Kick-off memo: five-inch FPV racing quadcopter

Our dealers keep asking for a racer that a club pilot can take out of the box, plug in and fly. We are a small specialist maker and plan about 300 a year. It sells as a premium product: cost matters, but less than how it flies and how fast it can be mended between heats.

The pilot brings the battery, radio and goggles. The battery is a six-cell pack (25.2 V full) of up to 230 g with an XT60 plug. The radio is ELRS at 2.4 GHz, the goggles take analog video at 5.8 GHz.

Targets:
- Four rotors in the five-inch class, each giving up to 14 N of thrust. Roll and pitch should feel alike.
- With the propellers turning it fits in a 300 mm square. Without the pack it is at most 60 mm high and weighs at most 350 g.
- A heat lasts two to three minutes, with full throttle for up to five seconds at a time.
- The pilot sets the camera by hand anywhere from 35 to 45 degrees above the craft's level, and it stays there.
- Crashes are routine. A push of 100 N up or down at any rotor axis must leave the frame straight.
- Arms will still break. A pilot must be able to change one at the track in about ten minutes, with hand tools and without taking the electronics out.
- The rotors stop when the pilot disarms or the radio signal is lost.
- It flies outdoors in dry weather, from 0 to 35 °C, and lands on grass and gravel.

Dealers will stock spares, so keep the number of different frame parts low. Processes, suppliers and the split between bought and made parts are open.

# The design

**1. What the numbers ask for**

At the limits the craft weighs 350 + 230 = 580 g, and four rotors lift 56 N, about ten times its weight. Flight loads are therefore small beside crash loads: 14 N at a rotor against the 100 N push. The push sizes the arms, and the ten-minute repair decides how they are held.

**2. A tight square of rotors**

Equal roll and pitch call for a square. Three-bladed 5.1-inch propellers sweep 129.5 mm. I set the motors 135 mm apart, which leaves 5.5 mm between tips and a 264.5 mm envelope. The 300 mm limit would allow 170 mm spacing, but the arms' free length would grow from 67 to 92 mm and keep only 40% of the stiffness.

**3. Pack below, electronics in one bay**

The pack could sit on the roof. In a 100 g stop it would then push with 0.23 × 981 = 226 N through the standoffs. Below, it bears on the plate that holds the arms, and the roof stays free for antenna and service. The price is that the pack lands first and its strap carries it: 0.23 × 56 / 0.521 = 25 N at full thrust, with the craft itself at 291 g. A stone that pierces a cell can set the pack alight, so before release it needs a tough guard under its belly and nose, proven by drops on gravel. The model still lacks this guard: the sizes of pack it must fit, the sheet that stops a stone and its hold under the strap have to be worked out first. The 15 mm strap crosses the bottom plate between the arm roots, goes down round its edges and pulls the pack on to four 2 mm rubber pads.

Above the arms, four 20 mm standoffs make a bay 21 mm high for two boards on a 20 × 20 mm pattern.

**4. Arms that come out singly**

A one-piece frame has fewer joints, but one broken arm scraps it. I use four separate arms, clamped between bottom and middle plates. One shape fits every corner, two of them turned over, so dealers stock one spare.

- Section: 7.8 × 5.5 mm. At the 3.1 mm screw hole, 72.1 mm from the motor, 4.7 × 5.5² / 6 = 23.7 mm³. At 500 MPa yield, and less the hole's 0.3 mm lead-ins, that is about 160 N. A 4 mm arm would yield at about 85 N.
- Stiffness: 3EI/L³ over 67.4 mm is 76 N/mm. With 41 g at the end the arm rings near 220 Hz, or 13,000 rpm, which the rotors cross on the way up. We set a notch filter in the flight controller at the ring that its log shows in flight, and ship every craft with it.
- Material: 7075-T6. Carbon laminate would save about 30 g over the frame, but the roots bear on each other edge to edge and the bottom plate is countersunk, where a laminate can split. The mass limit allows the metal. A bent arm stays bent.

**5. One screw and a keystone**

Two screws an arm would add a fifth to the four undone at the track. Each root has one screw and an open slot round a plug 13.9 mm further in. The plugs belong to a small keystone bar that ties the front pair of arms to the rear pair. A sideways knock reaches the plug multiplied by 72.1 / 13.9 = 5.2. With its screw out, the arm slides outward past the board screw's head.

**6. Rotor drive**

By momentum theory 14 N takes about 290 W, or some 500 W at the shaft at an assumed efficiency just under 60%. At 33,000 rpm that is 0.145 N m. A bought 2207 motor of 1950 rpm/V gives 0.0049 N m/A: 0.098 N m at its rated 20 A and 0.196 at 40 A. Full thrust is thus a burst rating. Drive is direct. Two 684 bearings carry the shaft, and a screw and washer under the lower one take the thrust. The bells stay open for cooling, which dry weather permits.

**7. Power and control**

- One speed controller, 33 × 40 mm, drives all four motors at up to 40 A each.
- The 30 × 30 mm flight controller sits above it on silicone grommets and carries the inertial sensor and the video overlay.
- At two thirds throttle the motors' 4 × 20 A become about 54 A from the pack, within the XT60's 60 A. Full throttle draws up to 160 A for seconds only.
- A 1,000 µF capacitor lies behind the boards. Its tie also relieves the battery leads.
- Disarming or loss of signal turns all bridges off; the plug isolates. There is no fuse.

**8. Soft mounts for camera and antenna**

Both are TPU, which folds in a crash and grips by stretching. The camera turns on two M2 screws between soft bosses, from 30 to 54.5 degrees. The antenna leans back 40 degrees above level, so it stands upright when the craft flies 50 degrees nose down.

**Making, at 300 a year**

- Arms and plates: routed from 7075-T6 plate and sheet, then anodised. Outlines need no tooling, and inside corners are rounded for the cutter.
- Keystone: milled, with plugs, outline and threads cut in one set-up.
- Mounts: injection moulded. Printing would save the tools, but its layers can part when the mount folds. The moulds need slides, and the barbs strip off.
- Boards: FR4, etched and reflowed.
- Bought: motors, propellers, camera, transmitter, receiver, antennas, standoffs, press nuts, screws, plug, capacitor, strap.

**Cables**

- Three 20 AWG leads run along the top of each arm under tape, then outside the standoff to the board.
- An eight-wire link joins the boards at the front.
- Transmitter and receiver wires have service loops, so the roof lifts about 25 mm while plugged in.
- The receiver's dipole is tied under the rear left arm, where it is exposed; it still needs a cover or a safer place.

**Assembly**

1. Lay the strap round the bottom plate. Fit press nuts, board screws and keystone to the middle plate, and join the two with the keystone screws, left slack.
2. Slide in each arm and fit its screw; tighten all six.
3. Screw on the motors from below. M3 × 9 screws end flush with the top of the 3.5 mm motor feet, short of the windings.
4. Fit the speed controller, solder leads and capacitor, tie and tape.
5. Add flight controller, stack nuts, standoffs, then the camera in its mount.
6. Load the roof with antenna and radio modules, tie the dipole under its arm, plug in, screw down.
7. Stick on the battery pads, test without propellers, then fit them.

To change an arm: take off the pack, cut the tape, undo three motor screws and one arm screw. The arm screw also threads into the standoff above the press nut, so slacken that corner's roof screw and let the standoff turn until the threads meet. If the clamp grips, slacken the keystone screws too. Renew the thread locker on the motor and keystone screws that were turned. The rear left arm also carries the dipole's tie.

**Check against the brief**

- 300 mm square: met, 264.5 mm.
- 60 mm high: met, 51.6 mm over the antenna cage.
- 350 g: not shown yet. The pieces add up to 279 g and the wires to about 12 g, so the specification carries 291 g. The boards' components and the pack's guard must come out of the 59 g left. To be weighed.
- 14 N a rotor: to be tested; 0.145 N m needed, 0.196 available.
- 100 N push: the arm yields at about 160 N. The plates and screws at its root, which it pries with about 420 N, are to be tested.
- Camera 35 to 45 degrees: range met; holding through crashes to be tested. The lens tip lies level with the hood's mouth, so a flat hit can reach the glass. Before release the hood needs a lip that stands ahead of the lens without hiding the view.
- Arm change in ten minutes: to be tested; the boards stay in.
- Five-second bursts: to be tested, and the weakest point. The speed controller must carry 40 A a motor for 5 s, cooled by the propellers' wash. On a still bench it would run hotter. In each burst the battery plug carries up to 160 A on a 60 A rating, though within its 180 A for bursts.
- Stop on disarm or lost signal: to be tested.
- Pack, radio and goggles: plug, radio link and video are met by XT60, ELRS receiver and analog transmitter. Whether the 200 mm strap reaches round a 230 g pack and its guard isn't shown; the pack sizes have to be settled first.
- Roll and pitch alike: the rotors stand on a true square; the feel is to be tested, since the pack lies lengthwise.
- Heats of two to three minutes, 0 to 35 °C, landing on grass: to be tested. The motors are open to grit, and the craft lands on its pack.
- Landing on gravel: missed until the pack has its guard, since a stone can reach the cells.
- Few frame parts: met, with seven shapes: one arm for all corners, three plates, keystone and two mounts. The pack's guard will be an eighth.
- Cost: not costed; parts, moulds and assembly hours must be priced before the design is released.
- Out of the box: it leaves us assembled, but pairing with the pilot's radio isn't described yet and needs a leaflet.

design.py (build123d, millimetres) builds the pieces and their assembly, and ends with product, the parts list, where each made piece names the folder of its shop programs. Its other words: bodies: what moves as one, the first standing still; joins: how the copies of a body hold; joints: a tree, each at 0 in the pose drawn; holds_by: the pair that keeps a setting, or hand, or load; flexible: thin and springy; stops: copies that meet at the end of a range; cables: drawn only; order: each copy with the way it comes from, and how far; show: about six seconds of the product at work; in_place: wound, tied or threaded where it sits; yearly: how many are made in a year; spec: the ratings, loads, sizes and flows of such a product; drives: what moves each axis; tools: tool points with their payload; balances: it walks, flies, swims or balances. Part 1 of 2:

FILE: design.py
"""5-inch FPV racing quadcopter. The nose points to -y, the craft's left is +x."""
import math

from build123d import *


# Layout
MOTOR_XY = 67.5                        # rotors on a 135 mm square
POST_X, POST_Y = 11.2, 22.4            # standoffs
STACK_XY = 10                          # 20 x 20 stack
KEY_Y = 14.2                           # keystone plugs
CORNERS = [(1, -1), (-1, -1), (-1, 1), (1, 1)]  # front left, front right, rear right, rear left
M3_CLEAR, LEAD_IN, MOUNT_PLAY = 3.1, 0.3, 0.1

# Arms
ARM_T, ARM_W = 5.5, 7.8
ARM_L = math.hypot(MOTOR_XY - POST_X, MOTOR_XY - POST_Y)
ARM_ANGLE = math.degrees(math.atan2(MOTOR_XY - POST_Y, MOTOR_XY - POST_X))
BOLT_R, PAD_TWIST, PAD_HOLE = 8, 5.4, 7  # M3 on the 16 mm motor bolt circle
PAD_BOLTS = (-45, 45, 135)
LOBE_R, NOTCH_R, SHOULDER_R, SWEEP_R = 4.1, 5, 6, 30
ROOT_IN, ROOT_OUT, ROOT_W, ROOT_R, PRONG_L = 8.5, 21.5, 3, 6, 5  # mitred, forked root

# Plates
PLATE_T = 1.9
BOTTOM_EAR_R, BOTTOM_WAIST, BOTTOM_BAY_R = 4.7, 12.2, 14
MIDDLE_EAR_R, MIDDLE_WAIST, MIDDLE_TAIL = 4.7, 12.8, 30.2
TOP_EAR_R, TOP_WAIST = 3.8, 9.8
TIE_X, TIE_Y, TIE_SLOT = 3.4, 26, (4.4, 1.8)
STRAP_W, STRAP_T = 15, 1  # over the bottom plate and down round its edges, locked in between the arm roots
CUSHION, CUSHION_X, CUSHION_Y = (8, 10, 2), 7.5, 13  # non-slip seats for the pack
SINK_D, SUNK_HEAD_D, SUNK_RIM = 5.6, 5.5, 0.4  # the six screws over the pack are countersunk
NUT_D, NUT_H, NUT_SHANK_D, NUT_SHANK_H, SERRATION = 6, 1, 4.2, 1.5, 0.04

# Keystone and standoffs
KEY_T, KEY_W, KEY_END_R, KEY_MID_R, KEY_BLEND_R = 2, 5.2, 4.1, 3.5, 5
KEY_DISH_D, KEY_DISH_H = 5.5, 0.2
PLUG_D, PLUG_PLAY, PLUG_H = 6, 0.06, 7.2
POST_D, POST_H, POST_TAP = 5, 20, 7.5
KNURL_TEETH, KNURL_ROWS, KNURL_DEPTH, KNURL_LAND = 12, 8, 0.1, 0.4

# Levels above the floor
Z_BOTTOM = CUSHION[2]
Z_HEADS = Z_BOTTOM + (SINK_D - SUNK_HEAD_D) / 2 - SUNK_RIM
Z_ARM = Z_BOTTOM + PLATE_T
Z_PAD = Z_ARM + ARM_T
Z_DECK = Z_PAD + PLATE_T
Z_POST = Z_DECK + NUT_H
Z_TOP = Z_POST + POST_H
Z_ROOF = Z_TOP + PLATE_T

# Camera mount, from the deck midway between the front standoffs
MOUNT_H, RING_R, RING_H = NUT_H + POST_H - 2 * MOUNT_PLAY, 4.1, 5.3
CAM_W, CAM_TILT, CAM_Y, CAM_Z = 14, 50, -7.9, 12.5  # 14 mm nano camera
CHEEK_X, CHIN_X, MOUNT_FRONT, MOUNT_BACK, BROW_BACK, BROW_T = 9, 7, -9, -4.6, 0.3, 3.3
HOOD = [(-1, 18.3, 17.2, 6), (1.5, 18.2, 16.9, 4.2), (4.3, 17.2, 15.3, 2.7), (7.1, 16.4, 13.8, 2.1), (9.8, 16.4, 13, 2)]  # along the lens, width, height, fullness
THROAT = [(-1, 14.3, 14.3, 9), (1.5, 14.3, 14, 6), (4.3, 14.2, 12.9, 3), (7.1, 14.2, 12.1, 2.1), (9.8, 14.6, 11.5, 2)]
PIVOT_UP, PIVOT_AHEAD = 0.3, 1.5  # the camera's screws, from the hood's origin
CAM_LOWEST, CAM_HIGHEST = 30, 54.5  # its case meets the brow, and the pocket's floor
CAM_BACK, CAM_SHOULDER, CAM_FRONT, LENS_D, LENS_DOME = -7, -4.8, 2, 8, 1.2
LENS_TIP = HOOD[-1][0] - PIVOT_AHEAD  # in the plane of the mouth, so that horizon and ground are seen over the lip at every tilt

# Antenna mount, from the top plate's upper face
CAGE_Y, CAGE_Z, CAGE_TILT, CAGE_W = 29.5, 5.1, 40, 7
CAGE_L, CAGE_H, CAGE_CORNER, CAGE_EDGE = 18, 19.6, 1.5, 1
HEAD_L, HEAD_D, HEAD_SEAM = 11.2, 15, 2.6
SLIT_W, SLIT_Y = 1.8, (30.6, 38)
BRIDGE_T, BRIDGE_X, HOOK_H, BARB, HEEL_Y = 2.6, 14.8, 3.8, 0.8, 20
BRIDGE = [(4.5, 16.6, 8), (BRIDGE_X, 10.8, 0.6), (BRIDGE_X, 15.6, 0.6), (4, 22.4, 1)]
NECK_Y, COAX_D, COAX_SLOT = (17.3, 20.8), 1.1, 1.6

# Motor 2207, bought whole, from the arm's upper face
FOOT_R, FOOT_H, FOOT_BAY_R = 2.8, 3.5, 8
TUBE_D, TUBE_TOP, COLLAR_D, TUBE_BORE = 11, 14.5, 12.4, 8
BEARING_D, BEARING_BORE, BEARING_H, BEARING_Z = 9, 4, 4, (2.5, 10.5)  # 684
SEAT_D = BEARING_D - 0.008
STATOR_D, STATOR_H, STATOR_Z, SLOTS = 22, 7, 6, 12
YOKE_R, TOOTH_W, SHOE_R, END_TURN = 6.8, 1.9, 10.3, 1.7
POLES, MAGNET_W, AIR_GAP, GLUE = 14, 4.4, 0.2, 0.03
BELL_D, RING_BORE, RING_Z, RIM_Z, RIM_TOP = 27.9, 26.3, 5.2, 14.2, 16.2
SPIGOT_BORE, SPIGOT_Z, NOTCH_W, RING_EDGE = 24.4, 12.2, 4.5, 0.15
CEILING_Z, HUB_D, HUB_TOP, HUB_BORE, RIM_EDGE = 15.5, 10, 18.5, 5.5, 0.5
SPOKES, WINDOW_IN, WINDOW_OUT, WINDOW_HALF, WINDOW_R, WINDOW_EDGE = 5, 5.6, 12.1, 24, 0.9, 0.35
GROOVE, GROOVE_Z, SEAT_TEETH = [(6.5, 0, 1.1), (9.6, 0, 0.65)], 16.4, 16
FLANGE_D, FLANGE_Z, LAND_D, PRESS, JOURNAL_D = 7, 14.8, 5.4, 0.03, BEARING_BORE - 0.01
SHAFT_D, SHAFT_TOP, SHAFT_THREAD, SHAFT_BORE, SHAFT_TAP = 5, 32.5, 10, 2.05, 5  # 5 mm propeller shaft, M5 x 0.8
WASHER_T, END_PLAY = 0.5, 0.1
SHAFT_END = BEARING_Z[0] - END_PLAY

# Propeller 5.1 x 4.3 x 3
PROP_HUB_D, PROP_HUB_H, PROP_NUT_H = 13, 7, 5  # the shaft stands 2 mm out of the low locknut
BLADE = [(5, 6.5, 30, 2.6, 3.5, 0), (10, 9, 33, 2, 3.6, 0), (17, 13, 32, 1.6, 3.9, 0.2), (25, 15.5, 29, 1.4, 4.3, 0.3), (35, 16, 25, 1.2, 4.8, 0),
         (45, 14.3, 21, 1, 5.3, -0.6), (54, 11.2, 18, 0.85, 5.8, -1.6), (60.5, 7.6, 16, 0.7, 6.2, -2.8), (64.5, 2.6, 15, 0.45, 6.5, -4.2)]  # radius, chord, angle, thickness, height, sweep

# Stack and wiring
BOARD_T, BOARD_HOLE, GROMMET_D = 1.6, 4, 5.6
GROMMET_FOOT, GROMMET_LIP = 3.5, 1.5  # the long end down holds the live parts 1 mm clear of the keystone
GROMMET_H = GROMMET_FOOT + BOARD_T + GROMMET_LIP
GROMMET_SQUEEZE = 0.5  # by the nylon stack nuts, which grip their thread
ESC_W, ESC_L, ESC_TAB_W, ESC_TAIL, FC_W, BOARD_R = 33, 35, 16.5, 22.5, 30, 2
PHASE_X, PHASE_Y = 14.9, (2.3, 8.6, 14.9)
BATTERY_PAD_X, BATTERY_PAD_Y, BATTERY_HOLE = 4.8, 19.75, 2.4
CAMERA_PADS = [(x, -13.8) for x in (7.4, 9.2, 11)]
Z_ESC = Z_POST + GROMMET_FOOT
Z_FC = Z_ESC + GROMMET_H
SOCKET_Z, SOCKET_IN, CONTACT_IN = BOARD_T + 1.5, 0.75, 2.5  # JST SH sockets: height, mouth and contacts from the board's edge
RX_SOCKET_Y = -2.4
CAP_D, CAP_L, CAP_Y, CAP_PITCH, CAP_LEG = 10.8, 20, 24.5, 5, 0.6
Z_CAPACITOR = Z_DECK + CAP_D / 2
RELIEF_X, RELIEF_Y = 5.2, TIE_Y + 0.9  # the capacitor's tie holds the battery leads too
VTX, VTX_Y, RX, RX_Y, PAD_T = (13, 15, 3), 5, (11, 11, 3), -9, 0.8
PLUG_Y, XT60 = 76, (15.6, 16, 8.2)
SIGNAL_D, LEAD_D, MAIN_D = 0.8, 1.7, 4.2  # 30, 20 and 12 AWG silicone wire
TAPE_AT, TAPE_L, TAPE_T = -48.5, 18, 0.2
SLEEVE_AT, SLEEVE_L, SLEEVE_T = -17, 7, 0.25
DIPOLE_AT, DIPOLE_HUB, TIE_W, TIE_T = -30, (9, 4, 2.6), 2.5, 0.7

UP = (Align.CENTER, Align.CENTER, Align.MIN)
DOWN = (Align.CENTER, Align.CENTER, Align.MAX)
POSTS = [(sx * POST_X, sy * POST_Y) for sx, sy in CORNERS]
STACK = [(sx * STACK_XY, sy * STACK_XY) for sx, sy in CORNERS]
KEYS = [(0, -KEY_Y), (0, KEY_Y)]


def polar(radius, angle):
    return radius * math.cos(math.radians(angle)), radius * math.sin(math.radians(angle))


def belt(circles):
    """The face inside a belt led anticlockwise round circles (x, y, r); r < 0 is a hollow, r = 0 a corner."""
    runs = []
    for (x0, y0, r0), (x1, y1, r1) in zip(circles, circles[1:] + circles[:1]):
        way = math.atan2(y1 - y0, x1 - x0) - math.asin(max(-1, min(1, (r1 - r0) / math.hypot(x1 - x0, y1 - y0))))
        out = Vector(math.sin(way), -math.cos(way))
        leave, arrive = Vector(x0, y0) + out * r0, Vector(x1, y1) + out * r1
        runs.append((leave, arrive if (arrive - leave).length > 1e-4 else leave, way))
    edges = []
    for (x, y, r), (_, arrive, before), (leave, end, after) in zip(circles, runs[-1:] + runs, runs):
        if r:
            half = before + math.copysign((math.copysign(1, r) * (after - before)) % math.tau, r) / 2
            edges.append(Edge.make_three_point_arc(arrive, Vector(x + r * math.sin(half), y - r * math.cos(half)), leave))
        if (end - leave).length > 1e-4:
            edges.append(Edge.make_line(leave, end))
    return Face(Wire(edges))


def rounded(corners):
    """The circles for a belt along an anticlockwise polygon with corners (x, y, radius)."""
    circles = []
    for before, (x, y, r), after in zip(corners[-1:] + corners, corners, corners[1:] + corners[:1]):
        a, b = (Vector(*before[:2]) - Vector(x, y)).normalized(), (Vector(*after[:2]) - Vector(x, y)).normalized()
        centre = Vector(x, y) + (a + b).normalized() * r / math.sin(math.acos(a.dot(b)) / 2)
        circles.append((centre.X, centre.Y, math.copysign(r, b.cross(a).Z)))
    return circles


def hollow(first, second, radius):
    """The hollow that touches two circles which follow each other on a belt."""
    a, b = Vector(*first[:2]), Vector(*second[:2])
    span, ra, rb = (b - a).length, first[2] + radius, second[2] + radius
    along, way = (ra ** 2 - rb ** 2 + span ** 2) / (2 * span), (b - a).normalized()
    centre = a + way * along + Vector(way.Y, -way.X) * math.sqrt(ra ** 2 - along ** 2)
    return centre.X, centre.Y, -radius


def run_out(circle, level, radius):
    """How far from a circle's centre a fillet meets a straight edge that lies level from that centre."""
    return math.sqrt((circle + radius) ** 2 - (level + radius) ** 2)


def both_sides(half):
    """A left-hand half outline, front to rear, with its mirror image."""
    return half + [(-x, y, r) for x, y, r in reversed(half) if abs(x) > 1e-6]


def both_ends(quarter):
    """A rear left quarter outline, with its mirror image in front."""
    return [(x, -y, r) for x, y, r in reversed(quarter) if abs(y) > 1e-6] + quarter


def oval(along, width, height, fullness):
    """A section of the lens hood: fullness 2 is an ellipse, 8 nearly a rectangle."""
    turns = [polar(1, angle) for angle in range(0, 360, 15)]
    reach = [(abs(c) ** fullness + abs(s) ** fullness) ** (-1 / fullness) for c, s in turns]
    points = [Vector(c * k * width / 2, s * k * height / 2, along) for (c, s), k in zip(turns, reach)]
    return Face(Wire([Edge.make_spline(points, periodic=True, parameters=list(range(len(points) + 1)))]))


def on_arm(x, y):
    """A point of the rear left quarter in the arm's own frame: origin on the motor, X outward."""
    c, s = polar(1, ARM_ANGLE)
    return (x - MOTOR_XY) * c + (y - MOTOR_XY) * s, (x - MOTOR_XY) * s - (y - MOTOR_XY) * c


LENS_PLANE = Plane((0, CAM_Y, CAM_Z), x_dir=(1, 0, 0), z_dir=(0, -polar(1, CAM_TILT)[0], polar(1, CAM_TILT)[1]))
PIVOT_PLANE = LENS_PLANE.shift_origin(LENS_PLANE.origin + LENS_PLANE.y_dir * PIVOT_UP).offset(PIVOT_AHEAD)
CAGE_PLANE = Plane((0, CAGE_Y, CAGE_Z), x_dir=(1, 0, 0), z_dir=(0, *polar(1, CAGE_TILT)))
PAD_HOLES = [polar(BOLT_R, angle + PAD_TWIST) for angle in PAD_BOLTS]


# An arm with its motor rings at 220 Hz, and first yields under 165 N at the motor, twelve times full thrust

def make_arm():
    lobes = [(*hole, LOBE_R) for hole in PAD_HOLES]
    edge = ARM_W / 2
    sweep = (lobes[0][0] - run_out(LOBE_R, edge + lobes[0][1], SWEEP_R), -edge - SWEEP_R, -SWEEP_R)
    shoulder = (lobes[2][0] - run_out(LOBE_R, edge - lobes[2][1], SHOULDER_R), edge + SHOULDER_R, -SHOULDER_R)
    c, s = polar(1, ARM_ANGLE)
    x, y = on_arm(ROOT_W, ROOT_IN)
    prong = [(x + 2 * PRONG_L, edge, ROOT_R), (x + PRONG_L, y, ROOT_R), (x, y, 1)]  # passes the stack screw's head as the arm slides out
    crotch = ((ROOT_OUT - MOTOR_XY - edge * c) / s, -edge, ROOT_R)
    root = rounded([(0, edge, 0), *prong, (*on_arm(0, ROOT_IN), 0.5), (*on_arm(0, ROOT_OUT), 0.5), crotch, (0, -edge, 0)])[1:-1]
    with BuildPart() as arm:
        with BuildSketch():
            add(belt([sweep, lobes[0], hollow(lobes[0], lobes[1], NOTCH_R), lobes[1], lobes[2], shoulder, *root]))
            with Locations(on_arm(0, KEY_Y)):  # open slot round the keystone's plug
                Circle(PLUG_D / 2, mode=Mode.SUBTRACT)
                Rectangle(PLUG_D, PLUG_D, align=(Align.MAX, Align.CENTER), mode=Mode.SUBTRACT)
        extrude(amount=ARM_T)
        with Locations(Plane.XY.offset(ARM_T)):
            Hole(PAD_HOLE / 2)
            with Locations(*PAD_HOLES, (-ARM_L, 0)):
                Hole(M3_CLEAR / 2)
        chamfer([edge for edge in arm.edges().filter_by(GeomType.CIRCLE) if edge.is_closed and edge.radius < PAD_HOLE / 4], LEAD_IN)
    return arm.part


def make_bottom_plate():
    ear = (POST_X, POST_Y, BOTTOM_EAR_R)
    flare = (BOTTOM_WAIST + 10, POST_Y - run_out(BOTTOM_EAR_R, BOTTOM_WAIST - POST_X, 10), -10)
    bay = hollow(ear, (-POST_X, POST_Y, BOTTOM_EAR_R), BOTTOM_BAY_R)
    with BuildPart() as plate:
        with BuildSketch():
            add(belt(both_sides(both_ends([flare, ear, bay]))))
        extrude(amount=PLATE_T)
        with Locations(-Plane.XY), Locations(*POSTS, *KEYS):
            CounterSinkHole(M3_CLEAR / 2, SINK_D / 2, counter_sink_angle=90)
    return plate.part


def make_middle_plate():
    ear, boss = (POST_X, POST_Y, MIDDLE_EAR_R), (STACK_XY, STACK_XY, 4.4)
    waist = (MIDDLE_WAIST + 6, STACK_XY - run_out(boss[2], MIDDLE_WAIST - STACK_XY, 6), -6)
    side = both_ends([waist, boss, hollow(boss, ear, 12), ear])
    nose = hollow((-POST_X, -POST_Y, MIDDLE_EAR_R), side[0], 30)  # under the camera mount
    with BuildPart() as plate:
        with BuildSketch():
            add(belt(both_sides([nose, *side, (4.5, MIDDLE_TAIL - 10, 10)])))
            with PolarLocations(0, 2):
                add(belt(rounded([(4, -2, 1), (9, -6, 1), (9, 6, 1), (4, 2, 1)])), mode=Mode.SUBTRACT)
                add(belt(rounded([(5, 18.8, 1), (0, 22.4, 1), (-5, 18.8, 1)])), mode=Mode.SUBTRACT)
            with Locations((-TIE_X, TIE_Y), (TIE_X, TIE_Y)):  # for the capacitor's cable tie
                SlotOverall(*TIE_SLOT, rotation=90, mode=Mode.SUBTRACT)
        extrude(amount=PLATE_T)
        with Locations(Plane.XY.offset(PLATE_T)):
            with Locations(*POSTS, *STACK):
                CounterSinkHole(NUT_SHANK_D / 2, NUT_SHANK_D / 2 + LEAD_IN, counter_sink_angle=90)
            with Locations(*KEYS):
                CounterSinkHole(PLUG_D / 2 + 0.05, PLUG_D / 2 + 0.05 + LEAD_IN, counter_sink_angle=90)
    return plate.part


def top_outline():
    front, rear = (POST_X, -POST_Y, TOP_EAR_R), (POST_X, POST_Y, TOP_EAR_R)
    nose = hollow((-POST_X, -POST_Y, TOP_EAR_R), front, 14)
    return belt(both_sides([nose, front, (TOP_WAIST + 30, -1.5, -30), (TOP_WAIST + 36, 1, -36), rear, (0, 22.3, -6)]))


def make_top_plate():
    with BuildPart() as plate:
        with BuildSketch():
            add(top_outline())
            with BuildSketch(mode=Mode.PRIVATE) as windows:
                add(belt(rounded([(1.3, -18.8, 1), (8.4, -18.8, 1), (8.4, -11.5, 6), (3.9, -0.7, 1), (1.3, -0.7, 1)])))
                SlotCenterPoint((5.85, 9), (7, 13.8), 2)
                mirror(about=Plane.YZ)
                add(belt(rounded([(3.1, 12.3, 1), (-3.1, 12.3, 1), (0, 2.8, 1)])))
            add(windows.sketch, mode=Mode.SUBTRACT)
        extrude(amount=PLATE_T)
        with Locations(Plane.XY.offset(PLATE_T)), Locations(*POSTS):
            CounterSinkHole(M3_CLEAR / 2, M3_CLEAR / 2 + LEAD_IN, counter_sink_angle=90)
    return plate.part


def make_keystone():
    """Ties the front pair of arm roots to the rear pair; its plugs stand between the roots."""
    x = KEY_W / 2 + KEY_BLEND_R
    quarter = [(0, 0, KEY_MID_R), (x, run_out(KEY_MID_R, KEY_W / 2, KEY_BLEND_R), -KEY_BLEND_R),
               (x, KEY_Y - run_out(KEY_END_R, KEY_W / 2, KEY_BLEND_R), -KEY_BLEND_R), (0, KEY_Y, KEY_END_R)]
    half = both_ends(quarter)[1:]
    with BuildPart() as key:
        with BuildSketch():
            add(belt(half + [(-x, -y, r) for x, y, r in half]))
        extrude(amount=KEY_T)
        with Locations(*KEYS):
            Cylinder((PLUG_D - PLUG_PLAY) / 2, PLUG_H, align=DOWN)
        chamfer(key.edges().group_by(Axis.Z)[0], 0.4)
        with Locations(Plane.XY.offset(KEY_T)):
            with Locations(*KEYS, (0, 0)):
                Hole(KEY_DISH_D / 2, KEY_DISH_H)
            with Locations(*KEYS):
                Hole(1.5)
    return key.part



def make_camera_mount():
    plan = belt(both_sides([(CHIN_X - 1.5, MOUNT_FRONT + 1.5, 1.5), (POST_X + 0.8, -RING_R - 5, -5), (POST_X, 0, RING_R)]))
    with BuildPart() as mount:
        with BuildSketch():
            add(plan)
        extrude(amount=MOUNT_H)
        with Locations((0, 0, RING_H)), GridLocations(2 * CHEEK_X + 10.6, 0, 2, 1):  # bares the standoffs between the rings
            Box(10, 30, MOUNT_H - 2 * RING_H, align=UP, mode=Mode.SUBTRACT)
        loft([LENS_PLANE * oval(*row) for row in HOOD])
        extrude(LENS_PLANE * oval(*HOOD[0]), -14)
        split(bisect_by=Plane.XY)
        split(bisect_by=Plane.XZ.offset(-RING_R))
        loft([LENS_PLANE * oval(*row) for row in THROAT], mode=Mode.SUBTRACT)
        with BuildSketch(LENS_PLANE.offset(THROAT[0][0] + 0.2)):
            RectangleRounded(CAM_W + 0.4, CAM_W + 0.4, 2)
        extrude(amount=-30, mode=Mode.SUBTRACT)
        with Locations((0, MOUNT_BACK + 10, MOUNT_H - BROW_T), (0, BROW_BACK + 10, MOUNT_H)):  # open at the back, under its brow
            Box(CAM_W + 0.4, 20, MOUNT_H, align=DOWN, mode=Mode.SUBTRACT)
        Box(CAM_W + 0.4, -2 * CAM_Y, 3, align=UP, mode=Mode.SUBTRACT)  # blunts the floor's feather edge
        with GridLocations(2 * POST_X, 0, 2, 1):
            Cylinder(POST_D / 2, MOUNT_H, align=UP, mode=Mode.SUBTRACT)  # line to line with the knurl's crests
            Cylinder(NUT_D / 2 + 2 * MOUNT_PLAY, NUT_H + 2 * MOUNT_PLAY, align=UP, mode=Mode.SUBTRACT)  # over the press nut, and a lead-in
        for side in (1, -1):
            with Locations(Plane(PIVOT_PLANE.origin + (side * CAM_W / 2, 0, 0), z_dir=(side, 0, 0))):
                Cylinder(1.9, 1, align=UP)  # friction boss against the camera
                Cylinder(1.1, 5, align=UP, mode=Mode.SUBTRACT)
                with Locations((0, 0, CHEEK_X - CAM_W / 2)):
                    Cylinder(2.1, 2, align=UP, mode=Mode.SUBTRACT)
    return mount.part


def bridge_outline():
    return belt(rounded(both_sides(BRIDGE)))


def slit():
    """The slit in the cage's lower bar, open straight downward."""
    with BuildPart() as blade:
        with Locations((0, sum(SLIT_Y) / 2, 0)):
            Box(SLIT_W, SLIT_Y[1] - SLIT_Y[0], 4 * CAGE_H)
        split(bisect_by=Plane(CAGE_PLANE.origin + CAGE_PLANE.y_dir * (HEAD_D / 2 - 1), z_dir=CAGE_PLANE.y_dir))
    return blade.part


def lead_slot():
    """Lets the antenna's lead in sideways with its head."""
    with BuildPart() as blade:
        with BuildSketch(CAGE_PLANE):
            SlotCenterPoint((CAGE_W / 2, 0), (0, 0), COAX_SLOT)
        extrude(amount=-CAGE_L / 2 - 0.5)
    return blade.part


def make_antenna_mount():
    band, plate = bridge_outline(), top_outline()
    side = Plane(CAGE_PLANE.origin, x_dir=CAGE_PLANE.z_dir, z_dir=(1, 0, 0))
    with BuildPart(mode=Mode.PRIVATE) as cage:
        with BuildSketch(side) as frame:
            Rectangle(CAGE_L, CAGE_H)
            chamfer(frame.vertices(), CAGE_CORNER)
        extrude(amount=CAGE_W / 2, both=True)
        chamfer(cage.faces().filter_by(Axis.X).edges(), CAGE_EDGE)
    with BuildPart() as mount:
        with BuildSketch():
            add(band)
        extrude(amount=BRIDGE_T)
        chamfer(mount.edges().group_by(Axis.Z)[-1], 0.5)
        with BuildSketch():  # a heel that fills the plate's fork
            add(band)
            add(Face(plate.outer_wire().offset_2d(MOUNT_PLAY)), mode=Mode.SUBTRACT)
            Rectangle(2 * POST_X - 2, 2 * HEEL_Y, mode=Mode.INTERSECT)
        extrude(amount=-PLATE_T)
        for margin, top in ((MOUNT_PLAY, 0), (-BARB, -PLATE_T - MOUNT_PLAY)):  # two hooks and their barbs, which are ramped to snap down over the plate's edges
            with BuildSketch(Plane.XY.offset(top)):
                add(band)
                add(Face(plate.outer_wire().offset_2d(margin)), mode=Mode.SUBTRACT)
                Rectangle(2 * POST_X - 2, 4 * POST_Y, mode=Mode.SUBTRACT)
            extrude(amount=-HOOK_H - top)
        chamfer([edge for edge in mount.edges().group_by(Axis.Z)[0] if plate.is_inside((edge.center().X, edge.center().Y, 0))], BARB + 2 * MOUNT_PLAY)
        with BuildSketch(Plane.XZ.offset(-NECK_Y[0])):  # neck, flaring into the bridge
            add(belt(rounded(both_sides([(6, 1, 0), (6, BRIDGE_T - 0.3, 0), (CAGE_W / 2 - 0.3, BRIDGE_T + 1, 2), (CAGE_W / 2 - 0.3, 7, 0.5)]))))
        extrude(amount=NECK_Y[0] - NECK_Y[1])
        add(cage.part)
        with Locations(CAGE_PLANE):
            Cylinder(HEAD_D / 2, HEAD_L + MOUNT_PLAY, mode=Mode.SUBTRACT)  # the bars stretch over the head and cup it from both sides
            with Locations((0, 0, CAGE_L / 2)):  # groove along the end bar
                Box(1.2, CAGE_H + 1, 0.8, mode=Mode.SUBTRACT)
        add([slit(), lead_slot()], mode=Mode.SUBTRACT)
    return mount.part


# Motor

def foot_outline():
    feet = [(*polar(BOLT_R, 45 + 90 * k), FOOT_R) for k in range(4)]
    return belt([c for foot, following in zip(feet, feet[1:] + feet[:1]) for c in (foot, hollow(foot, following, FOOT_BAY_R))])


def make_motor_base():
    lower, upper = BEARING_Z[0] + BEARING_H, BEARING_Z[1]
    seat, lead = SEAT_D / 2, LEAD_IN
    with BuildPart() as base:
        with BuildSketch():
            add(foot_outline())
        extrude(amount=FOOT_H)
        Cylinder(COLLAR_D / 2, STATOR_Z, align=UP)
        Cylinder(TUBE_D / 2 - GLUE, TUBE_TOP, align=UP)
        chamfer(base.edges().group_by(Axis.Z)[-1], lead)
        with BuildSketch(Plane.XZ):  # two 684 seats
            Polygon((0, 0), (seat + lead, 0), (seat, lead), (seat, lower), (TUBE_BORE / 2, lower), (TUBE_BORE / 2, upper), (seat, upper),
                    (seat, TUBE_TOP - lead), (seat + lead, TUBE_TOP), (0, TUBE_TOP), align=None)
        revolve(axis=Axis.Z, mode=Mode.SUBTRACT)
        with PolarLocations(BOLT_R, 4, 45):  # M3 on the 16 mm motor bolt circle
            Cylinder(1.5, FOOT_H, align=UP, mode=Mode.SUBTRACT)
    return base.part


def window_outline():
    corner = WINDOW_OUT - WINDOW_R
    return belt([(WINDOW_IN + WINDOW_R, 0, WINDOW_R), (*polar(corner, -WINDOW_HALF), WINDOW_R), (0, 0, WINDOW_OUT), (*polar(corner, WINDOW_HALF), WINDOW_R)])


def make_bell():
    bore, spigot, rim, lead = HUB_BORE / 2, RING_BORE / 2 - GLUE, BELL_D / 2, LEAD_IN
    with BuildPart() as bell:
        with BuildSketch(Plane.XZ):
            Polygon((bore, CEILING_Z + lead), (bore + lead, CEILING_Z), (SPIGOT_BORE / 2, CEILING_Z), (SPIGOT_BORE / 2, SPIGOT_Z), (spigot - 0.2, SPIGOT_Z),
                    (spigot, SPIGOT_Z + lead), (spigot, RIM_Z), (rim, RIM_Z), (rim, RIM_TOP - RIM_EDGE), (rim - RIM_EDGE, RIM_TOP), (HUB_D / 2, HUB_TOP), (bore, HUB_TOP), align=None)
        revolve(axis=Axis.Z)
        with BuildSketch(Plane.XY.offset(CEILING_Z)), PolarLocations(0, SPOKES, 180 / SPOKES):
            add(window_outline())
        extrude(amount=HUB_TOP - CEILING_Z, mode=Mode.SUBTRACT)
        crown = bell.faces().filter_by(GeomType.CONE).sort_by(SortBy.AREA)[-1]
        chamfer([edge for edge in crown.edges() if RIM_TOP + 0.1 < edge.center().Z < HUB_TOP - 0.1 and edge in bell.edges(Select.NEW)], WINDOW_EDGE)
        with BuildSketch(Plane.XY.offset(GROOVE_Z)), PolarLocations(0, SPOKES):
            add(belt(GROOVE))
        extrude(amount=HUB_TOP - GROOVE_Z, mode=Mode.SUBTRACT)
        with BuildSketch(Plane.XY.offset(HUB_TOP)), PolarLocations((HUB_BORE + HUB_D) / 4 + 0.5, SEAT_TEETH):  # serrations that grip the propeller
            Rectangle(2, 0.6)
        extrude(amount=-0.25, mode=Mode.SUBTRACT)
        with BuildSketch(Plane.XY.offset(SPIGOT_Z)), PolarLocations(SPIGOT_BORE / 2, POLES):  # notches that space the magnets
            Rectangle(3, NOTCH_W)
        extrude(amount=STATOR_Z + STATOR_H - SPIGOT_Z, mode=Mode.SUBTRACT)
    return bell.part


def make_flux_ring():
    with BuildPart() as ring:
        with BuildSketch(Plane.XY.offset(RING_Z)):
            Circle(BELL_D / 2)
            Circle(RING_BORE / 2, mode=Mode.SUBTRACT)
        extrude(amount=RIM_Z - RING_Z)
        chamfer(ring.edges().filter_by(GeomType.CIRCLE), RING_EDGE)
    return ring.part


def shaft_profile():
    """Radius and height, from the lower end up."""
    journal, seat, stem = JOURNAL_D / 2, (HUB_BORE + PRESS) / 2, SHAFT_D / 2
    return [(journal - 0.2, SHAFT_END), (journal, SHAFT_END + 0.3), (journal, TUBE_TOP), (LAND_D / 2, TUBE_TOP), (LAND_D / 2, FLANGE_Z), (FLANGE_D / 2, FLANGE_Z),
            (FLANGE_D / 2, CEILING_Z), (seat, CEILING_Z), (seat, HUB_TOP - 0.7), (stem, HUB_TOP - 0.2), (stem, SHAFT_TOP - 0.6), (stem - 0.6, SHAFT_TOP)]


def make_shaft():
    with BuildPart() as shaft:
        with BuildSketch(Plane.XZ):
            Polygon((SHAFT_BORE / 2, SHAFT_END), *shaft_profile(), (SHAFT_BORE / 2, SHAFT_TOP), align=None)
        revolve(axis=Axis.Z)
        with Locations((0, 0, SHAFT_END)):  # M2.5
            Cylinder(1.25, SHAFT_TAP, align=UP, mode=Mode.SUBTRACT)
    return shaft.part


def make_stator_core():
    with BuildPart() as core:
        with BuildSketch(Plane.XY.offset(STATOR_Z)):
            Circle(STATOR_D / 2)
            Circle(SHOE_R, mode=Mode.SUBTRACT)
            with PolarLocations(SHOE_R, SLOTS, 180 / SLOTS):
                Rectangle(3, 1.4, mode=Mode.SUBTRACT)
            with PolarLocations(SHOE_R - 2.2, SLOTS):
                Rectangle(5, TOOTH_W)
            Circle(YOKE_R)
            Circle(TUBE_D / 2, mode=Mode.SUBTRACT)
        extrude(amount=STATOR_H)
    return core.part


def make_winding():
    middle, tall = STATOR_Z + STATOR_H / 2, STATOR_H + 2 * END_TURN
    with BuildPart(mode=Mode.PRIVATE) as coil:
        for radius, width in ((YOKE_R + 0.1, 3.5), (SHOE_R - 0.4, 4.9)):
            with BuildSketch(Plane.YZ.offset(radius)), Locations((0, middle)):
                RectangleRounded(width, tall, 1.6)
        loft()
        with Locations((SHOE_R - 2, 0, middle)):
            Box(6, TOOTH_W, STATOR_H, mode=Mode.SUBTRACT)
    with BuildPart() as winding:
        with PolarLocations(0, SLOTS):
            add(coil.part)
        with BuildSketch(Plane.XY.offset(STATOR_Z - END_TURN + 0.3)):  # the wires from coil to coil
            Circle(YOKE_R + 0.6)
            Circle(YOKE_R - 0.2, mode=Mode.SUBTRACT)
        extrude(amount=0.8)
    return winding.part


def make_magnet():
    with BuildPart() as magnet:
        with BuildSketch(Plane.XY.offset(STATOR_Z)):
            Circle(RING_BORE / 2 - GLUE)
            Circle(STATOR_D / 2 + AIR_GAP, mode=Mode.SUBTRACT)
            Rectangle(BELL_D, MAGNET_W, align=(Align.MIN, Align.CENTER), mode=Mode.INTERSECT)
        extrude(amount=STATOR_H)
    return magnet.part


def make_propeller(hand):
    """hand 1 turns anticlockwise from above, -1 clockwise."""
    sections = []
    for radius, chord, angle, thick, height, sweep in BLADE:
        c, s = polar(1, angle)
        at = lambda along, up: Vector(radius, hand * (sweep + along * c - up * s), height + along * s + up * c)
        camber = 0.05 * chord
        sections.append(Face(Wire([Edge.make_three_point_arc(at(-chord / 2, 0), at(0, camber + 0.7 * thick), at(chord / 2, 0)),
                                   Edge.make_three_point_arc(at(chord / 2, 0), at(0, max(camber - 0.3 * thick, 0.05)), at(-chord / 2, 0))])))
    with BuildPart(mode=Mode.PRIVATE) as blade:
        loft(sections)
    with BuildPart() as propeller:
        Cylinder(PROP_HUB_D / 2, PROP_HUB_H, align=UP)
        with PolarLocations(0, 3):
            add(blade.part)
        Cylinder(SHAFT_D / 2 + 0.03, PROP_HUB_H, align=UP, mode=Mode.SUBTRACT)
    return propeller.part


# Boards

def make_speed_controller():
    x, y, tab = ESC_W / 2, ESC_L / 2, ESC_TAB_W / 2
    with BuildPart() as board:
        with BuildSketch():
            add(belt(rounded(both_sides([(x, -y, 1), (x, y, 1), (tab, y, 1), (tab, ESC_TAIL, 1)]))))
            with Locations(*STACK):
                Circle(BOARD_HOLE / 2, mode=Mode.SUBTRACT)
            with Locations((0, BATTERY_PAD_Y)), GridLocations(2 * BATTERY_PAD_X, 0, 2, 1):  # plated, for 12 AWG leads
                Circle(BATTERY_HOLE / 2, mode=Mode.SUBTRACT)
        extrude(amount=BOARD_T)
    return board.part


def make_flight_controller():
    with BuildPart() as board:
        with BuildSketch():
            RectangleRounded(FC_W, FC_W, BOARD_R)
            with Locations(*STACK):
                Circle(BOARD_HOLE / 2, mode=Mode.SUBTRACT)
        extrude(amount=BOARD_T)
    return board.part


# Bought parts

def make_ring(outside, bore, height):
    with BuildPart() as ring:
        Cylinder(outside / 2, height, align=UP)
        Hole(bore / 2)
    return ring.part


def make_cap_screw(d, length):
    head, key = {2: (3.8, 1.5), 3: (5.5, 2.5)}[d]
    with BuildPart() as screw:
        Cylinder(head / 2, d, align=UP)
        Cylinder(d / 2, length, align=DOWN)
        chamfer(screw.edges().group_by(Axis.Z)[0] + screw.edges().group_by(Axis.Z)[-1], 0.1 * d)
        with BuildSketch(Plane.XY.offset(d)):
            RegularPolygon(key / 2, 6, major_radius=False)
        extrude(amount=-0.55 * d, mode=Mode.SUBTRACT)
    return screw.part


def make_shaft_screw():
    d, length, head, height, key = 2.5, 4, 4.7, 1.4, 1.5
    with BuildPart() as screw:
        with BuildSketch(Plane.XZ):
            with BuildLine():
                Polyline((0.2 * head + 0.1, height), (0, height), (0, -length), (0.4 * d, -length), (d / 2, 0.1 * d - length), (d / 2, 0), (head / 2, 0), (head / 2, 0.25))
                RadiusArc((head / 2, 0.25), (0.2 * head + 0.1, height), -0.6 * head)
            make_face()
        revolve(axis=Axis.Z)
        with BuildSketch(Plane.XY.offset(height)):
            RegularPolygon(key / 2, 6, major_radius=False)
        extrude(amount=-0.6 * height, mode=Mode.SUBTRACT)
    return screw.part


def make_sunk_screw(length):
    """M3; the origin is on top of its head."""
    cone = (SUNK_HEAD_D - 3) / 2
    with BuildPart() as screw:
        with BuildSketch(Plane.XZ):
            Polygon((0, 0), (0, -length), (1.2, -length), (1.5, 0.3 - length), (1.5, -SUNK_RIM - cone), (SUNK_HEAD_D / 2, -SUNK_RIM), (SUNK_HEAD_D / 2, 0), align=None)
        revolve(axis=Axis.Z)
        with BuildSketch():
            RegularPolygon(1, 6, major_radius=False)
        extrude(amount=-1.1, mode=Mode.SUBTRACT)
    return screw.part


def knurl():
    """A diamond-knurled bar, faceted: crests and roots alternate round each row, and from row to row."""
    count, rise = 2 * KNURL_TEETH, (POST_H - 2 * KNURL_LAND) / KNURL_ROWS
    at = lambda k, row, depth: Vector(*polar(POST_D / 2 - depth, 360 * k / count), KNURL_LAND + row * rise)
    point = lambda k, row: at(k, row, KNURL_DEPTH * ((k + row) % 2))
    facets = [[point(k, row) for k in range(count)] for row in (0, KNURL_ROWS)]
    for k, row in ((k, row) for k in range(count) for row in range(KNURL_ROWS)):
        corners = [(k, row), (k + 1, row), (k + 1, row + 1), (k, row + 1)]
        roots = [point(*corner) for corner in corners if sum(corner) % 2]
        facets += [[*roots, point(*corner)] for corner in corners if not sum(corner) % 2]
    return Solid(Shell([Face(Wire.make_polygon(facet)) for facet in facets])).fix()


def make_standoff():
    """5 mm over the knurl, tapped M3 from both ends."""
    with BuildPart() as post:
        add(knurl())
        Cylinder(POST_D / 2 - KNURL_DEPTH - 0.05, POST_H, align=UP)
        Hole(1.25)
        with Locations((0, 0, 0), (0, 0, POST_H - POST_TAP)):
            Cylinder(1.5, POST_TAP, align=UP, mode=Mode.SUBTRACT)
    return post.part


def make_press_nut():
    with BuildPart() as nut:
        Cylinder(NUT_D / 2, NUT_H, align=UP)
        Cylinder((NUT_SHANK_D + SERRATION) / 2, NUT_SHANK_H, align=DOWN)
        chamfer(nut.edges().group_by(Axis.Z)[0] + nut.edges().group_by(Axis.Z)[-1], 0.2)
        Hole(1.5)
    return nut.part


def make_stack_nut():
    with BuildPart() as nut:
        with BuildSketch():
            RegularPolygon(2.75, 6, major_radius=False, rotation=30)
        extrude(amount=2.4)
        Hole(1.5)
    return nut.part


def make_propeller_nut():
    with BuildPart() as nut:
        with BuildSketch(Plane.XZ):
            Polygon((0, 0), (5.5, 0), (5.5, 0.7), (3.8, 1.4), (3.8, PROP_NUT_H - 0.6), (3.2, PROP_NUT_H), (0, PROP_NUT_H), align=None)
        revolve(axis=Axis.Z)
        with BuildSketch():
            RegularPolygon(4, 6, major_radius=False)
        extrude(amount=3.5)
        Hole(SHAFT_D / 2)
    return nut.part


def make_grommet():
    with BuildPart() as grommet:
        Cylinder(BOARD_HOLE / 2, GROMMET_H, align=UP)
        Cylinder(GROMMET_D / 2, GROMMET_FOOT, align=UP)
        with Locations((0, 0, GROMMET_H)):
            Cylinder(GROMMET_D / 2, GROMMET_LIP, align=DOWN)
        Hole(M3_CLEAR / 2)
    return grommet.part


def make_camera():
    """Origin on its pivot, looking along +z."""
    half, rim, bezel = CAM_W / 2, LENS_D / 2, LENS_TIP - LENS_DOME
    with BuildPart() as camera:
        with BuildSketch(Plane.XY.offset(CAM_BACK)):
            RectangleRounded(CAM_W, CAM_W, 2.5)
        extrude(amount=CAM_FRONT - CAM_BACK)
        with BuildSketch(Plane.YZ):
            Polygon((-half, CAM_BACK), (half, CAM_BACK), (half, CAM_SHOULDER), (1.5, CAM_FRONT), (-1.5, CAM_FRONT), (-half, CAM_SHOULDER), align=None)
        extrude(amount=half, both=True, mode=Mode.INTERSECT)
        with BuildSketch(Plane.XZ):  # barrel, bezel and domed front glass
            with BuildLine():
                Polyline((0, LENS_TIP), (0, CAM_SHOULDER), (rim, CAM_SHOULDER), (rim, bezel - 0.3), (rim - 0.3, bezel), (rim - 0.7, bezel), (rim - 0.8, bezel - 0.2))
                TangentArc((0, LENS_TIP), (rim - 0.8, bezel - 0.2), tangent=(1, 0))
            make_face()
        revolve(axis=Axis.Z)
        for side in (1, -1):
            with Locations(Plane((side * half, 0, 0), z_dir=(side, 0, 0))):
                Hole(1, 3)
    return camera.part


def make_antenna_head():
    with BuildPart() as head:
        Cylinder(HEAD_D / 2, HEAD_L)
        fillet(head.edges().filter_by(GeomType.CIRCLE), 1.5)
        with BuildSketch(Plane.XY.offset(HEAD_SEAM - HEAD_L / 2)):  # the seam of its cap
            Circle(HEAD_D)
            Circle(HEAD_D / 2 - 0.2, mode=Mode.SUBTRACT)
        extrude(amount=0.3, mode=Mode.SUBTRACT)
    return head.part


def make_sleeved_board(size):
    with BuildPart() as board:
        Box(*size, align=DOWN)
        fillet(board.edges(), 0.7)
    return board.part


def make_foam_pad():
    with BuildPart() as pad:
        Box(9, 9, PAD_T, align=DOWN)
    return pad.part


def make_battery_pad():
    with BuildPart() as pad:
        Box(*CUSHION, align=UP)
    return pad.part


def make_capacitor():
    """Lies along +y from its seal; its legs are cranked up on to the battery lands."""
    rise = Z_ESC + BOARD_T + CAP_LEG / 2 - Z_CAPACITOR
    with BuildPart() as capacitor:
        with Locations(Plane.XZ):
            Cylinder(CAP_D / 2, CAP_L, align=DOWN)
        fillet(capacitor.edges().filter_by(GeomType.CIRCLE), 0.8)
        for x in (CAP_PITCH / 2, -CAP_PITCH / 2):
            with BuildLine(Plane.YZ.offset(x)):
                FilletPolyline((0.5, 0), (-0.3, 0), (-1.5, rise), (-5, rise), radius=0.5)
            with BuildSketch(Plane.XZ.offset(-0.5)), Locations((x, 0)):
                Circle(CAP_LEG / 2)
            sweep()
    return capacitor.part


def make_plug():
    w, length, h = XT60
    keyed = [(w / 2, 0, 0.5), (w / 2, h, 0.5), (2.5 - w / 2, h, 0.5), (-w / 2, h - 2.5, 0.5), (-w / 2, 2.5, 0.5), (2.5 - w / 2, 0, 0.5)]
    with BuildPart() as plug:
        with BuildSketch(Plane.XZ):
            add(belt(rounded(keyed)))
        extrude(amount=-length)
        with BuildSketch(Plane.XZ.offset(-length)):
            add(belt(rounded(keyed)))
            offset(amount=-0.9, kind=Kind.INTERSECTION)
            with Locations((0, h / 2)), GridLocations(7.2, 0, 2, 1):  # XT60 pins
                Circle(1.75, mode=Mode.SUBTRACT)
        extrude(amount=length / 2, mode=Mode.SUBTRACT)
    return plug.part


def make_band(circles, thickness, width, lock=None):
    """A tape, sleeve, strap or cable tie drawn tight round circles in the XZ plane; lock is its head or flap (x, z, width, height)."""
    with BuildPart() as band:
        with BuildSketch(Plane.XZ):
            add(belt([(x, z, r + thickness) for x, z, r in circles]))
            if lock:
                with Locations(lock[:2]):
                    Rectangle(*lock[2:])
            add(belt(circles), mode=Mode.SUBTRACT)
        extrude(amount=width / 2, both=True)
    return band.part


def corners_of(half_width, low, high):
    return [(-half_width, high, 0), (-half_width, low, 0), (half_width, low, 0), (half_width, high, 0)]


LEAD_R = LEAD_D / 2 + 0.05
LEAD_PITCH = LEAD_D + 0.05
OVER_LEADS = [(LEAD_PITCH, LEAD_R, LEAD_R), (-LEAD_PITCH, LEAD_R, LEAD_R)]
ROUND_ARM = corners_of(ARM_W / 2, -ARM_T, 0)
ROUND_DIPOLE = ROUND_ARM[:2] + corners_of(DIPOLE_HUB[1] / 2, -ARM_T - DIPOLE_HUB[2], 0)[1:3] + ROUND_ARM[2:]
RELIEF_Z = CAP_D / 2 + math.sqrt(((CAP_D + MAIN_D) / 2 + 0.2) ** 2 - RELIEF_X ** 2)
CAN = (0, CAP_D / 2, CAP_D / 2)
ROUND_CAPACITOR = corners_of(TIE_X - TIE_SLOT[1] / 2, -PLATE_T, 0)[1:3] + [CAN, (RELIEF_X, RELIEF_Z, MAIN_D / 2), (-RELIEF_X, RELIEF_Z, MAIN_D / 2), CAN]


def make_dipole():
    with BuildPart() as dipole:
        Box(DIPOLE_HUB[1], DIPOLE_HUB[0], DIPOLE_HUB[2], align=DOWN)
        with Locations((0, 0, -DIPOLE_HUB[2] / 2)):
            Cylinder(0.75, 42, rotation=(90, 0, 0))
    return dipole.part

# Places

def arm_place(sx, sy):
    """Front right and rear left arms are turned over."""
    c, s = polar(1, ARM_ANGLE)
    return Location(Plane((sx * MOTOR_XY, sy * MOTOR_XY, Z_ARM if sx != sy else Z_PAD), x_dir=(sx * c, sy * s, 0), z_dir=(0, 0, -sx * sy)))


def motor_place(sx, sy):
    c, s = polar(1, ARM_ANGLE - PAD_TWIST)
    return Location(Plane((sx * MOTOR_XY, sy * MOTOR_XY, Z_PAD), x_dir=(sx * c, sy * s, 0), z_dir=(0, 0, 1)))


def along_arm(corner, along, aside=0, up=0):
    """A point measured from the motor's axis and the arm's upper face; aside is toward the craft's flank."""
    c, s = polar(1, ARM_ANGLE)
    return [corner[0] * (MOTOR_XY + along * c + aside * s), corner[1] * (MOTOR_XY + along * s - aside * c), Z_PAD + up]


def band_place(corner, along, up=0):
    c, s = polar(1, ARM_ANGLE)
    return Location(Plane(along_arm(corner, along, 0, up), x_dir=(corner[1] * s, -corner[0] * c, 0), z_dir=(0, 0, 1)))


def from_below(x, y, z):
    return Location((x, y, z), (180, 0, 0))


MOUNT_PLACE = Location((0, -POST_Y, Z_DECK))
CAMERA_PLACE = MOUNT_PLACE * PIVOT_PLANE.location
HEAD_PLACE = Location((0, 0, Z_ROOF)) * CAGE_PLANE.location
MOTORS = [motor_place(*corner) for corner in CORNERS]
PROP_PLACES = [Location((sx * MOTOR_XY, sy * MOTOR_XY, Z_PAD + HUB_TOP), (0, 0, math.degrees(math.atan2(sy, sx)))) for sx, sy in CORNERS]

if __name__ == "__main__":
    arm, standoff, press_nut, grommet, stack_nut, foam_pad = make_arm(), make_standoff(), make_press_nut(), make_grommet(), make_stack_nut(), make_foam_pad()
    battery_pad = make_battery_pad()
    base, bell, flux_ring, shaft = make_motor_base(), make_bell(), make_flux_ring(), make_shaft()
    core, winding, magnet, propeller_nut = make_stator_core(), make_winding(), make_magnet(), make_propeller_nut()
    left_propeller, right_propeller = make_propeller(1), make_propeller(-1)
    outer_ring, inner_ring, washer = make_ring(BEARING_D, 5.9, BEARING_H), make_ring(5.6, BEARING_BORE, BEARING_H), make_ring(5.6, 2.7, WASHER_T)
    arm_screw, key_screw, shaft_screw = make_sunk_screw(16), make_sunk_screw(10), make_shaft_screw()
    stack_screw, motor_screw, top_screw, camera_screw = make_cap_screw(3, 22), make_cap_screw(3, 9), make_cap_screw(3, 6), make_cap_screw(2, 4)
    tape, sleeve = make_band(ROUND_ARM + OVER_LEADS, TAPE_T, TAPE_L), make_band(OVER_LEADS, SLEEVE_T, SLEEVE_L)
    strap = make_band(corners_of(BOTTOM_WAIST, 0, PLATE_T), STRAP_T, STRAP_W, (0, PLATE_T + 1.4 * STRAP_T, STRAP_W, STRAP_T))
    capacitor_tie = make_band(ROUND_CAPACITOR, TIE_T, TIE_W, (0, -PLATE_T - 1.5, 4, 3))
    dipole_tie = make_band(ROUND_DIPOLE + OVER_LEADS, TIE_T, TIE_W, (-ARM_W / 2 - 1.5, -ARM_T / 2, 3, 4))
    assembly = Compound(children=[
        Location((0, 0, Z_BOTTOM)) * make_bottom_plate(),  # Bottom plate-1
        Location((0, 0, Z_BOTTOM)) * strap,  # Battery strap-1
        *[Location((sx * CUSHION_X, sy * CUSHION_Y, 0)) * battery_pad for sx, sy in CORNERS],  # Battery pad
        *[arm_place(*corner) * arm for corner in CORNERS],  # Arm
        Location((0, 0, Z_PAD)) * make_middle_plate(),  # Middle plate-1
        Location((0, 0, Z_DECK)) * make_keystone(),  # Keystone-1
        *[Location((*at, Z_DECK)) * press_nut for at in POSTS + STACK],  # Press nut
        *[from_below(*at, Z_HEADS) * arm_screw for at in POSTS],  # Arm screw
        *[from_below(*at, Z_HEADS) * key_screw for at in KEYS],  # Keystone screw
        *[from_below(*at, Z_PAD) * stack_screw for at in STACK],  # Stack screw
        *[Location((*at, Z_POST)) * standoff for at in POSTS],  # Standoff
        Location((0, 0, Z_TOP)) * make_top_plate(),  # Top plate-1
        *[Location((*at, Z_ROOF)) * top_screw for at in POSTS],  # Top screw
        MOUNT_PLACE * make_camera_mount(),  # Camera mount-1
        CAMERA_PLACE * make_camera(),  # Camera-1
        *[CAMERA_PLACE * Location((side * CHEEK_X, 0, 0), (0, 90 * side, 0)) * camera_screw for side in (1, -1)],  # Camera screw
        Location((0, 0, Z_ROOF)) * make_antenna_mount(),  # Antenna mount-1
        HEAD_PLACE * make_antenna_head(),  # Video antenna-1
        *[motor * base for motor in MOTORS],  # Motor base
        *[motor * core for motor in MOTORS],  # Stator core
        *[motor * winding for motor in MOTORS],  # Stator winding
        *[motor * Location((0, 0, z)) * outer_ring for motor in MOTORS for z in BEARING_Z],  # Bearing outer ring
        *[motor * Location((0, 0, z)) * inner_ring for motor in MOTORS for z in BEARING_Z],  # Bearing inner ring
        *[motor * shaft for motor in MOTORS],  # Shaft
        *[motor * bell for motor in MOTORS],  # Bell
        *[motor * flux_ring for motor in MOTORS],  # Flux ring
        *[motor * Location((0, 0, 0), (0, 0, 360 * k / POLES)) * magnet for motor in MOTORS for k in range(POLES)],  # Magnet
        *[motor * Location((0, 0, SHAFT_END - WASHER_T)) * washer for motor in MOTORS],  # Shaft washer
        *[motor * from_below(0, 0, SHAFT_END - WASHER_T) * shaft_screw for motor in MOTORS],  # Shaft screw
        *[from_below(*along_arm(corner, *hole, -ARM_T)) * motor_screw for corner in CORNERS for hole in PAD_HOLES],  # Motor screw
        *[place * left_propeller for place in PROP_PLACES[0::2]],  # Anticlockwise propeller
        *[place * right_propeller for place in PROP_PLACES[1::2]],  # Clockwise propeller
        *[place * Location((0, 0, PROP_HUB_H)) * propeller_nut for place in PROP_PLACES],  # Propeller nut
        *[Location((*at, z - GROMMET_FOOT)) * grommet for z in (Z_ESC, Z_FC) for at in STACK],  # Grommet
        Location((0, 0, Z_ESC)) * make_speed_controller(),  # Speed controller-1
        Location((0, 0, Z_FC)) * make_flight_controller(),  # Flight controller-1
        *[Location((*at, Z_POST + 2 * GROMMET_H - GROMMET_SQUEEZE)) * stack_nut for at in STACK],  # Stack nut
        *[Location((0, y, Z_TOP)) * foam_pad for y in (VTX_Y, RX_Y)],  # Foam tape
        Location((0, VTX_Y, Z_TOP - PAD_T)) * make_sleeved_board(VTX),  # Video transmitter-1
        Location((0, RX_Y, Z_TOP - PAD_T)) * make_sleeved_board(RX),  # Receiver-1
        band_place(CORNERS[3], DIPOLE_AT, -ARM_T) * make_dipole(),  # Radio antenna-1
        band_place(CORNERS[3], DIPOLE_AT) * dipole_tie,  # Antenna tie-1
        Location((0, CAP_Y, Z_CAPACITOR)) * make_capacitor(),  # Capacitor-1
        Location((0, RELIEF_Y, Z_DECK)) * capacitor_tie,  # Capacitor tie-1
        Location((0, PLUG_Y, 0)) * make_plug(),  # Battery plug-1
        *[band_place(corner, TAPE_AT) * tape for corner in CORNERS],  # Lead tape
        *[band_place(corner, SLEEVE_AT, SLEEVE_T) * sleeve for corner in CORNERS],  # Lead sleeve
    ])


def copies(piece, first, last):
    return [f"{piece}-{n}" for n in range(first, last + 1)]


def thread(d, pitch, start, end, male=False):
    return {"male": male, "d": d, "pitch": pitch, "from": start, "to": end}


def cable(d, colour, *points):
    """points: (place, direction) on the frame, or (body, place, direction)."""
    return {"d": d, "finish": f"{colour} plastic", "through": [[p[0] if len(p) == 3 else "frame", list(p[-2]), list(p[-1])] for p in points]}


def motor_lead(corner, k):
    """Lead k of three: out from under the winding, along the arm, round the standoff, on to its pad."""
    (sx, sy), (c, s), aside = corner, polar(1, ARM_ANGLE), (k - 1) * LEAD_PITCH
    inward, z_pad, pad_y = (-sx * c, -sy * s, 0), Z_ESC + BOARD_T + LEAD_D / 2, PHASE_Y[2 - k]
    return cable(LEAD_D, "black",
                 (along_arm(corner, -8, aside - 0.6, STATOR_Z - END_TURN - 0.4), (*inward[:2], -1.1)),
                 (along_arm(corner, SLEEVE_AT + SLEEVE_L / 2, aside, SLEEVE_T + LEAD_R), inward),
                 (along_arm(corner, SLEEVE_AT - SLEEVE_L / 2, aside, SLEEVE_T + LEAD_R), inward),
                 (along_arm(corner, DIPOLE_AT + TIE_W, aside, LEAD_R), inward),
                 (along_arm(corner, TAPE_AT - TAPE_L / 2, aside, LEAD_R), inward),
                 ((sx * (17 + 1.5 * k), sy * (22.5 - 1.5 * k), Z_ESC + 0.4 + 0.8 * k), (-0.12 * sx, -sy, 0.65)),
                 ((sx * PHASE_X, sy * pad_y, z_pad), (-(0.35 + 0.2 * k) * sx, -sy, -0.1)))


def battery_lead(side, colour):
    return cable(MAIN_D, colour,
                 ((side * BATTERY_PAD_X, BATTERY_PAD_Y - 0.6, Z_ESC + BOARD_T + 1.9), (0.08 * side, 0.8, 0.56)),
                 ((side * RELIEF_X, RELIEF_Y, Z_DECK + RELIEF_Z), (0, 1, 0.1)),
                 ((side * (RELIEF_X + 0.8), CAP_Y + CAP_L, Z_DECK + RELIEF_Z - 0.5), (0.03 * side, 1, -0.25)),
                 ((side * 3.6, PLUG_Y, XT60[2] / 2), (0, 1, 0)))


def link_wire(k, colour):
    x = k - 3.5
    return cable(SIGNAL_D, colour, *[((x, inside - ESC_L / 2, Z_ESC + SOCKET_Z), (0, -1, 0)) for inside in (CONTACT_IN, 0)],
                 ((x, -ESC_L / 2 - 3, Z_ESC + SOCKET_Z + GROMMET_H / 2), (0, 0, 1)),
                 ((x, -ESC_L / 2 + 0.3, Z_FC + SOCKET_Z), (0, 1, 0)), ((x, CONTACT_IN - FC_W / 2, Z_FC + SOCKET_Z), (0, 1, 0)))


Z_MODULE = Z_TOP - PAD_T - VTX[2] / 2
Z_DIPOLE = -ARM_T - DIPOLE_HUB[2] / 2
Z_SLACK, SLACK_X, SLACK_Y = Z_MODULE - VTX[2] / 2 - 0.8, 1, 3  # the service loops lie under the two modules
COIL_X, COIL_Y, COIL_R = 10.8, -1, 3.4


def transmitter_wire(k, colour):
    """Back over its socket, then forward and round in a loop, so that the roof lifts 25 mm and a finger reaches the plug."""
    x, lane, turn = k - 1.5, k - 5, 5.5 - k
    return cable(SIGNAL_D, colour, *[((x, FC_W / 2 - inside, Z_FC + SOCKET_Z), (0, 1, 0)) for inside in (CONTACT_IN, 0)],
                 (((x + lane) / 2, FC_W / 2 + 4, Z_FC + SOCKET_Z + 2.1), (-0.6, 0, 0.8)), ((lane, FC_W / 2 + 1.4, Z_FC + SOCKET_Z + 4.2), (0, -1, 0)),
                 ((lane, VTX_Y + VTX[1] / 2 - 1, Z_SLACK), (0, -1, -0.1)), ((lane, SLACK_Y, Z_SLACK), (0, -1, 0)), ((lane + turn, SLACK_Y - turn, Z_SLACK), (1, 0, 0)),
                 ((lane + 2 * turn, SLACK_Y, Z_SLACK), (0, 1, 0)), ((lane + 2 * turn, VTX_Y + VTX[1] / 2 - 2, Z_MODULE - VTX[2] / 2), (0, 1, 0.4)))


def receiver_wire(k, colour):
    """Up over its socket, across the board and back in a loop like the transmitter's."""
    y, turn = RX_SOCKET_Y + k - 1.5, 2.5 + k
    return cable(SIGNAL_D, colour, *[((inside - FC_W / 2, y, Z_FC + SOCKET_Z), (-1, 0, 0)) for inside in (CONTACT_IN, 0)],
                 ((-FC_W / 2 - 2.6, y, Z_FC + SOCKET_Z + 2.5), (0, 0, 1)), ((-FC_W / 2, y, Z_FC + SOCKET_Z + 5), (1, 0, 0)),
                 ((-VTX[0] / 2 - 0.5, y, Z_SLACK - 1), (1, 0, -0.3)), ((SLACK_X, y, Z_SLACK - 1.4), (1, 0, 0)), ((SLACK_X + turn, y - turn, Z_SLACK - 0.7), (0, -1, 0.1)),
                 ((SLACK_X, y - 2 * turn, Z_SLACK), (-1, 0, 0)), ((2 - RX[0] / 2, y - 2 * turn, Z_MODULE - RX[2] / 2), (-1, 0, 0.4)))


def camera_wire(k, colour):
    socket = (CAMERA_PLACE * Location((k + 1, CAM_W / 2, CAM_BACK + 0.5))).position
    return cable(SIGNAL_D, colour, ((*CAMERA_PADS[k], Z_FC + BOARD_T), (0, -0.3, 1)), ((CAMERA_PADS[k][0] - 3.2, -16 - 0.7 * k, Z_FC + 6.2), (-1, -0.7, 0.1)),
                 ("camera", socket, -LENS_PLANE.y_dir))


ROTORS = ["front left", "front right", "rear right", "rear left"]
PROPELLERS = ["Anticlockwise propeller-1", "Clockwise propeller-1", "Anticlockwise propeller-2", "Clockwise propeller-2"]
TOP, UNDER = [0, 0, 1], [0, 0, -1]
KV, PEAK_VOLTS, PEAK_AMPS, RATED_AMPS, TOP_RPM, THRUST, PACK_KG = 1950, 25.2, 40, 20, 33000, 14, 0.23
NM_PER_AMP = 60 / (math.tau * KV)
TILT_RANGE = [CAM_LOWEST - CAM_TILT, CAM_HIGHEST - CAM_TILT]


def rotor(n):
    return [f"{piece}-{n}" for piece in ("Shaft", "Bell", "Flux ring", "Shaft washer", "Shaft screw", "Propeller nut")] + [PROPELLERS[n - 1]] \
        + copies("Magnet", POLES * (n - 1) + 1, POLES * n) + copies("Bearing inner ring", 2 * n - 1, 2 * n)


def motor_parts(n):
    return [f"{piece}-{n}" for piece in ("Motor base", "Stator core", "Stator winding", "Shaft", "Bell", "Flux ring", "Shaft washer", "Shaft screw")] \
        + copies("Magnet", POLES * (n - 1) + 1, POLES * n) + copies("Bearing outer ring", 2 * n - 1, 2 * n) + copies("Bearing inner ring", 2 * n - 1, 2 * n)


def spin(*turns):
    """Turns of the four rotors, each its own way round: outward at the nose."""
    return {name: 360 * n * -sx * sy for name, n, (sx, sy) in zip(ROTORS, turns, CORNERS)}


FRAME = {"material": "aluminium 7075-T6", "finish": "#2c2c30 anodised"}
MOUNT = {"material": "TPU", "finish": "#ee2236 plastic"}
RED_ALLOY = {"material": "aluminium 7075-T6", "finish": "#a51c30 anodised"}
SUNK_SCREW = {"material": "bolt steel 23MnB4", "finish": "blackened steel"}
MOTOR = "brushless motor 2207, balanced, 1950 rpm/V, 25.2 V 40 A"
TIE = {"bought": "cable tie 2.5 x 100", "material": "PA6", "finish": "black plastic", "flexible": True, "grams": 0.2}

product = {
    "name": "5-inch FPV racing quadcopter",
    "yearly": 300,
    "balances": True,
    "pieces": {
        "Arm": {"folder": "arm", **FRAME},
        "Bottom plate": {"folder": "bottom_plate", **FRAME},
        "Middle plate": {"folder": "middle_plate", **FRAME},
        "Top plate": {"folder": "top_plate", **FRAME},
        "Keystone": {"folder": "keystone", "material": "aluminium 7075-T6", "finish": "aluminium"},
        "Camera mount": {"folder": "camera_mount", **MOUNT},
        "Antenna mount": {"folder": "antenna_mount", **MOUNT},
        "Speed controller": {"folder": "speed_controller", "material": "FR4", "finish": "black plastic"},
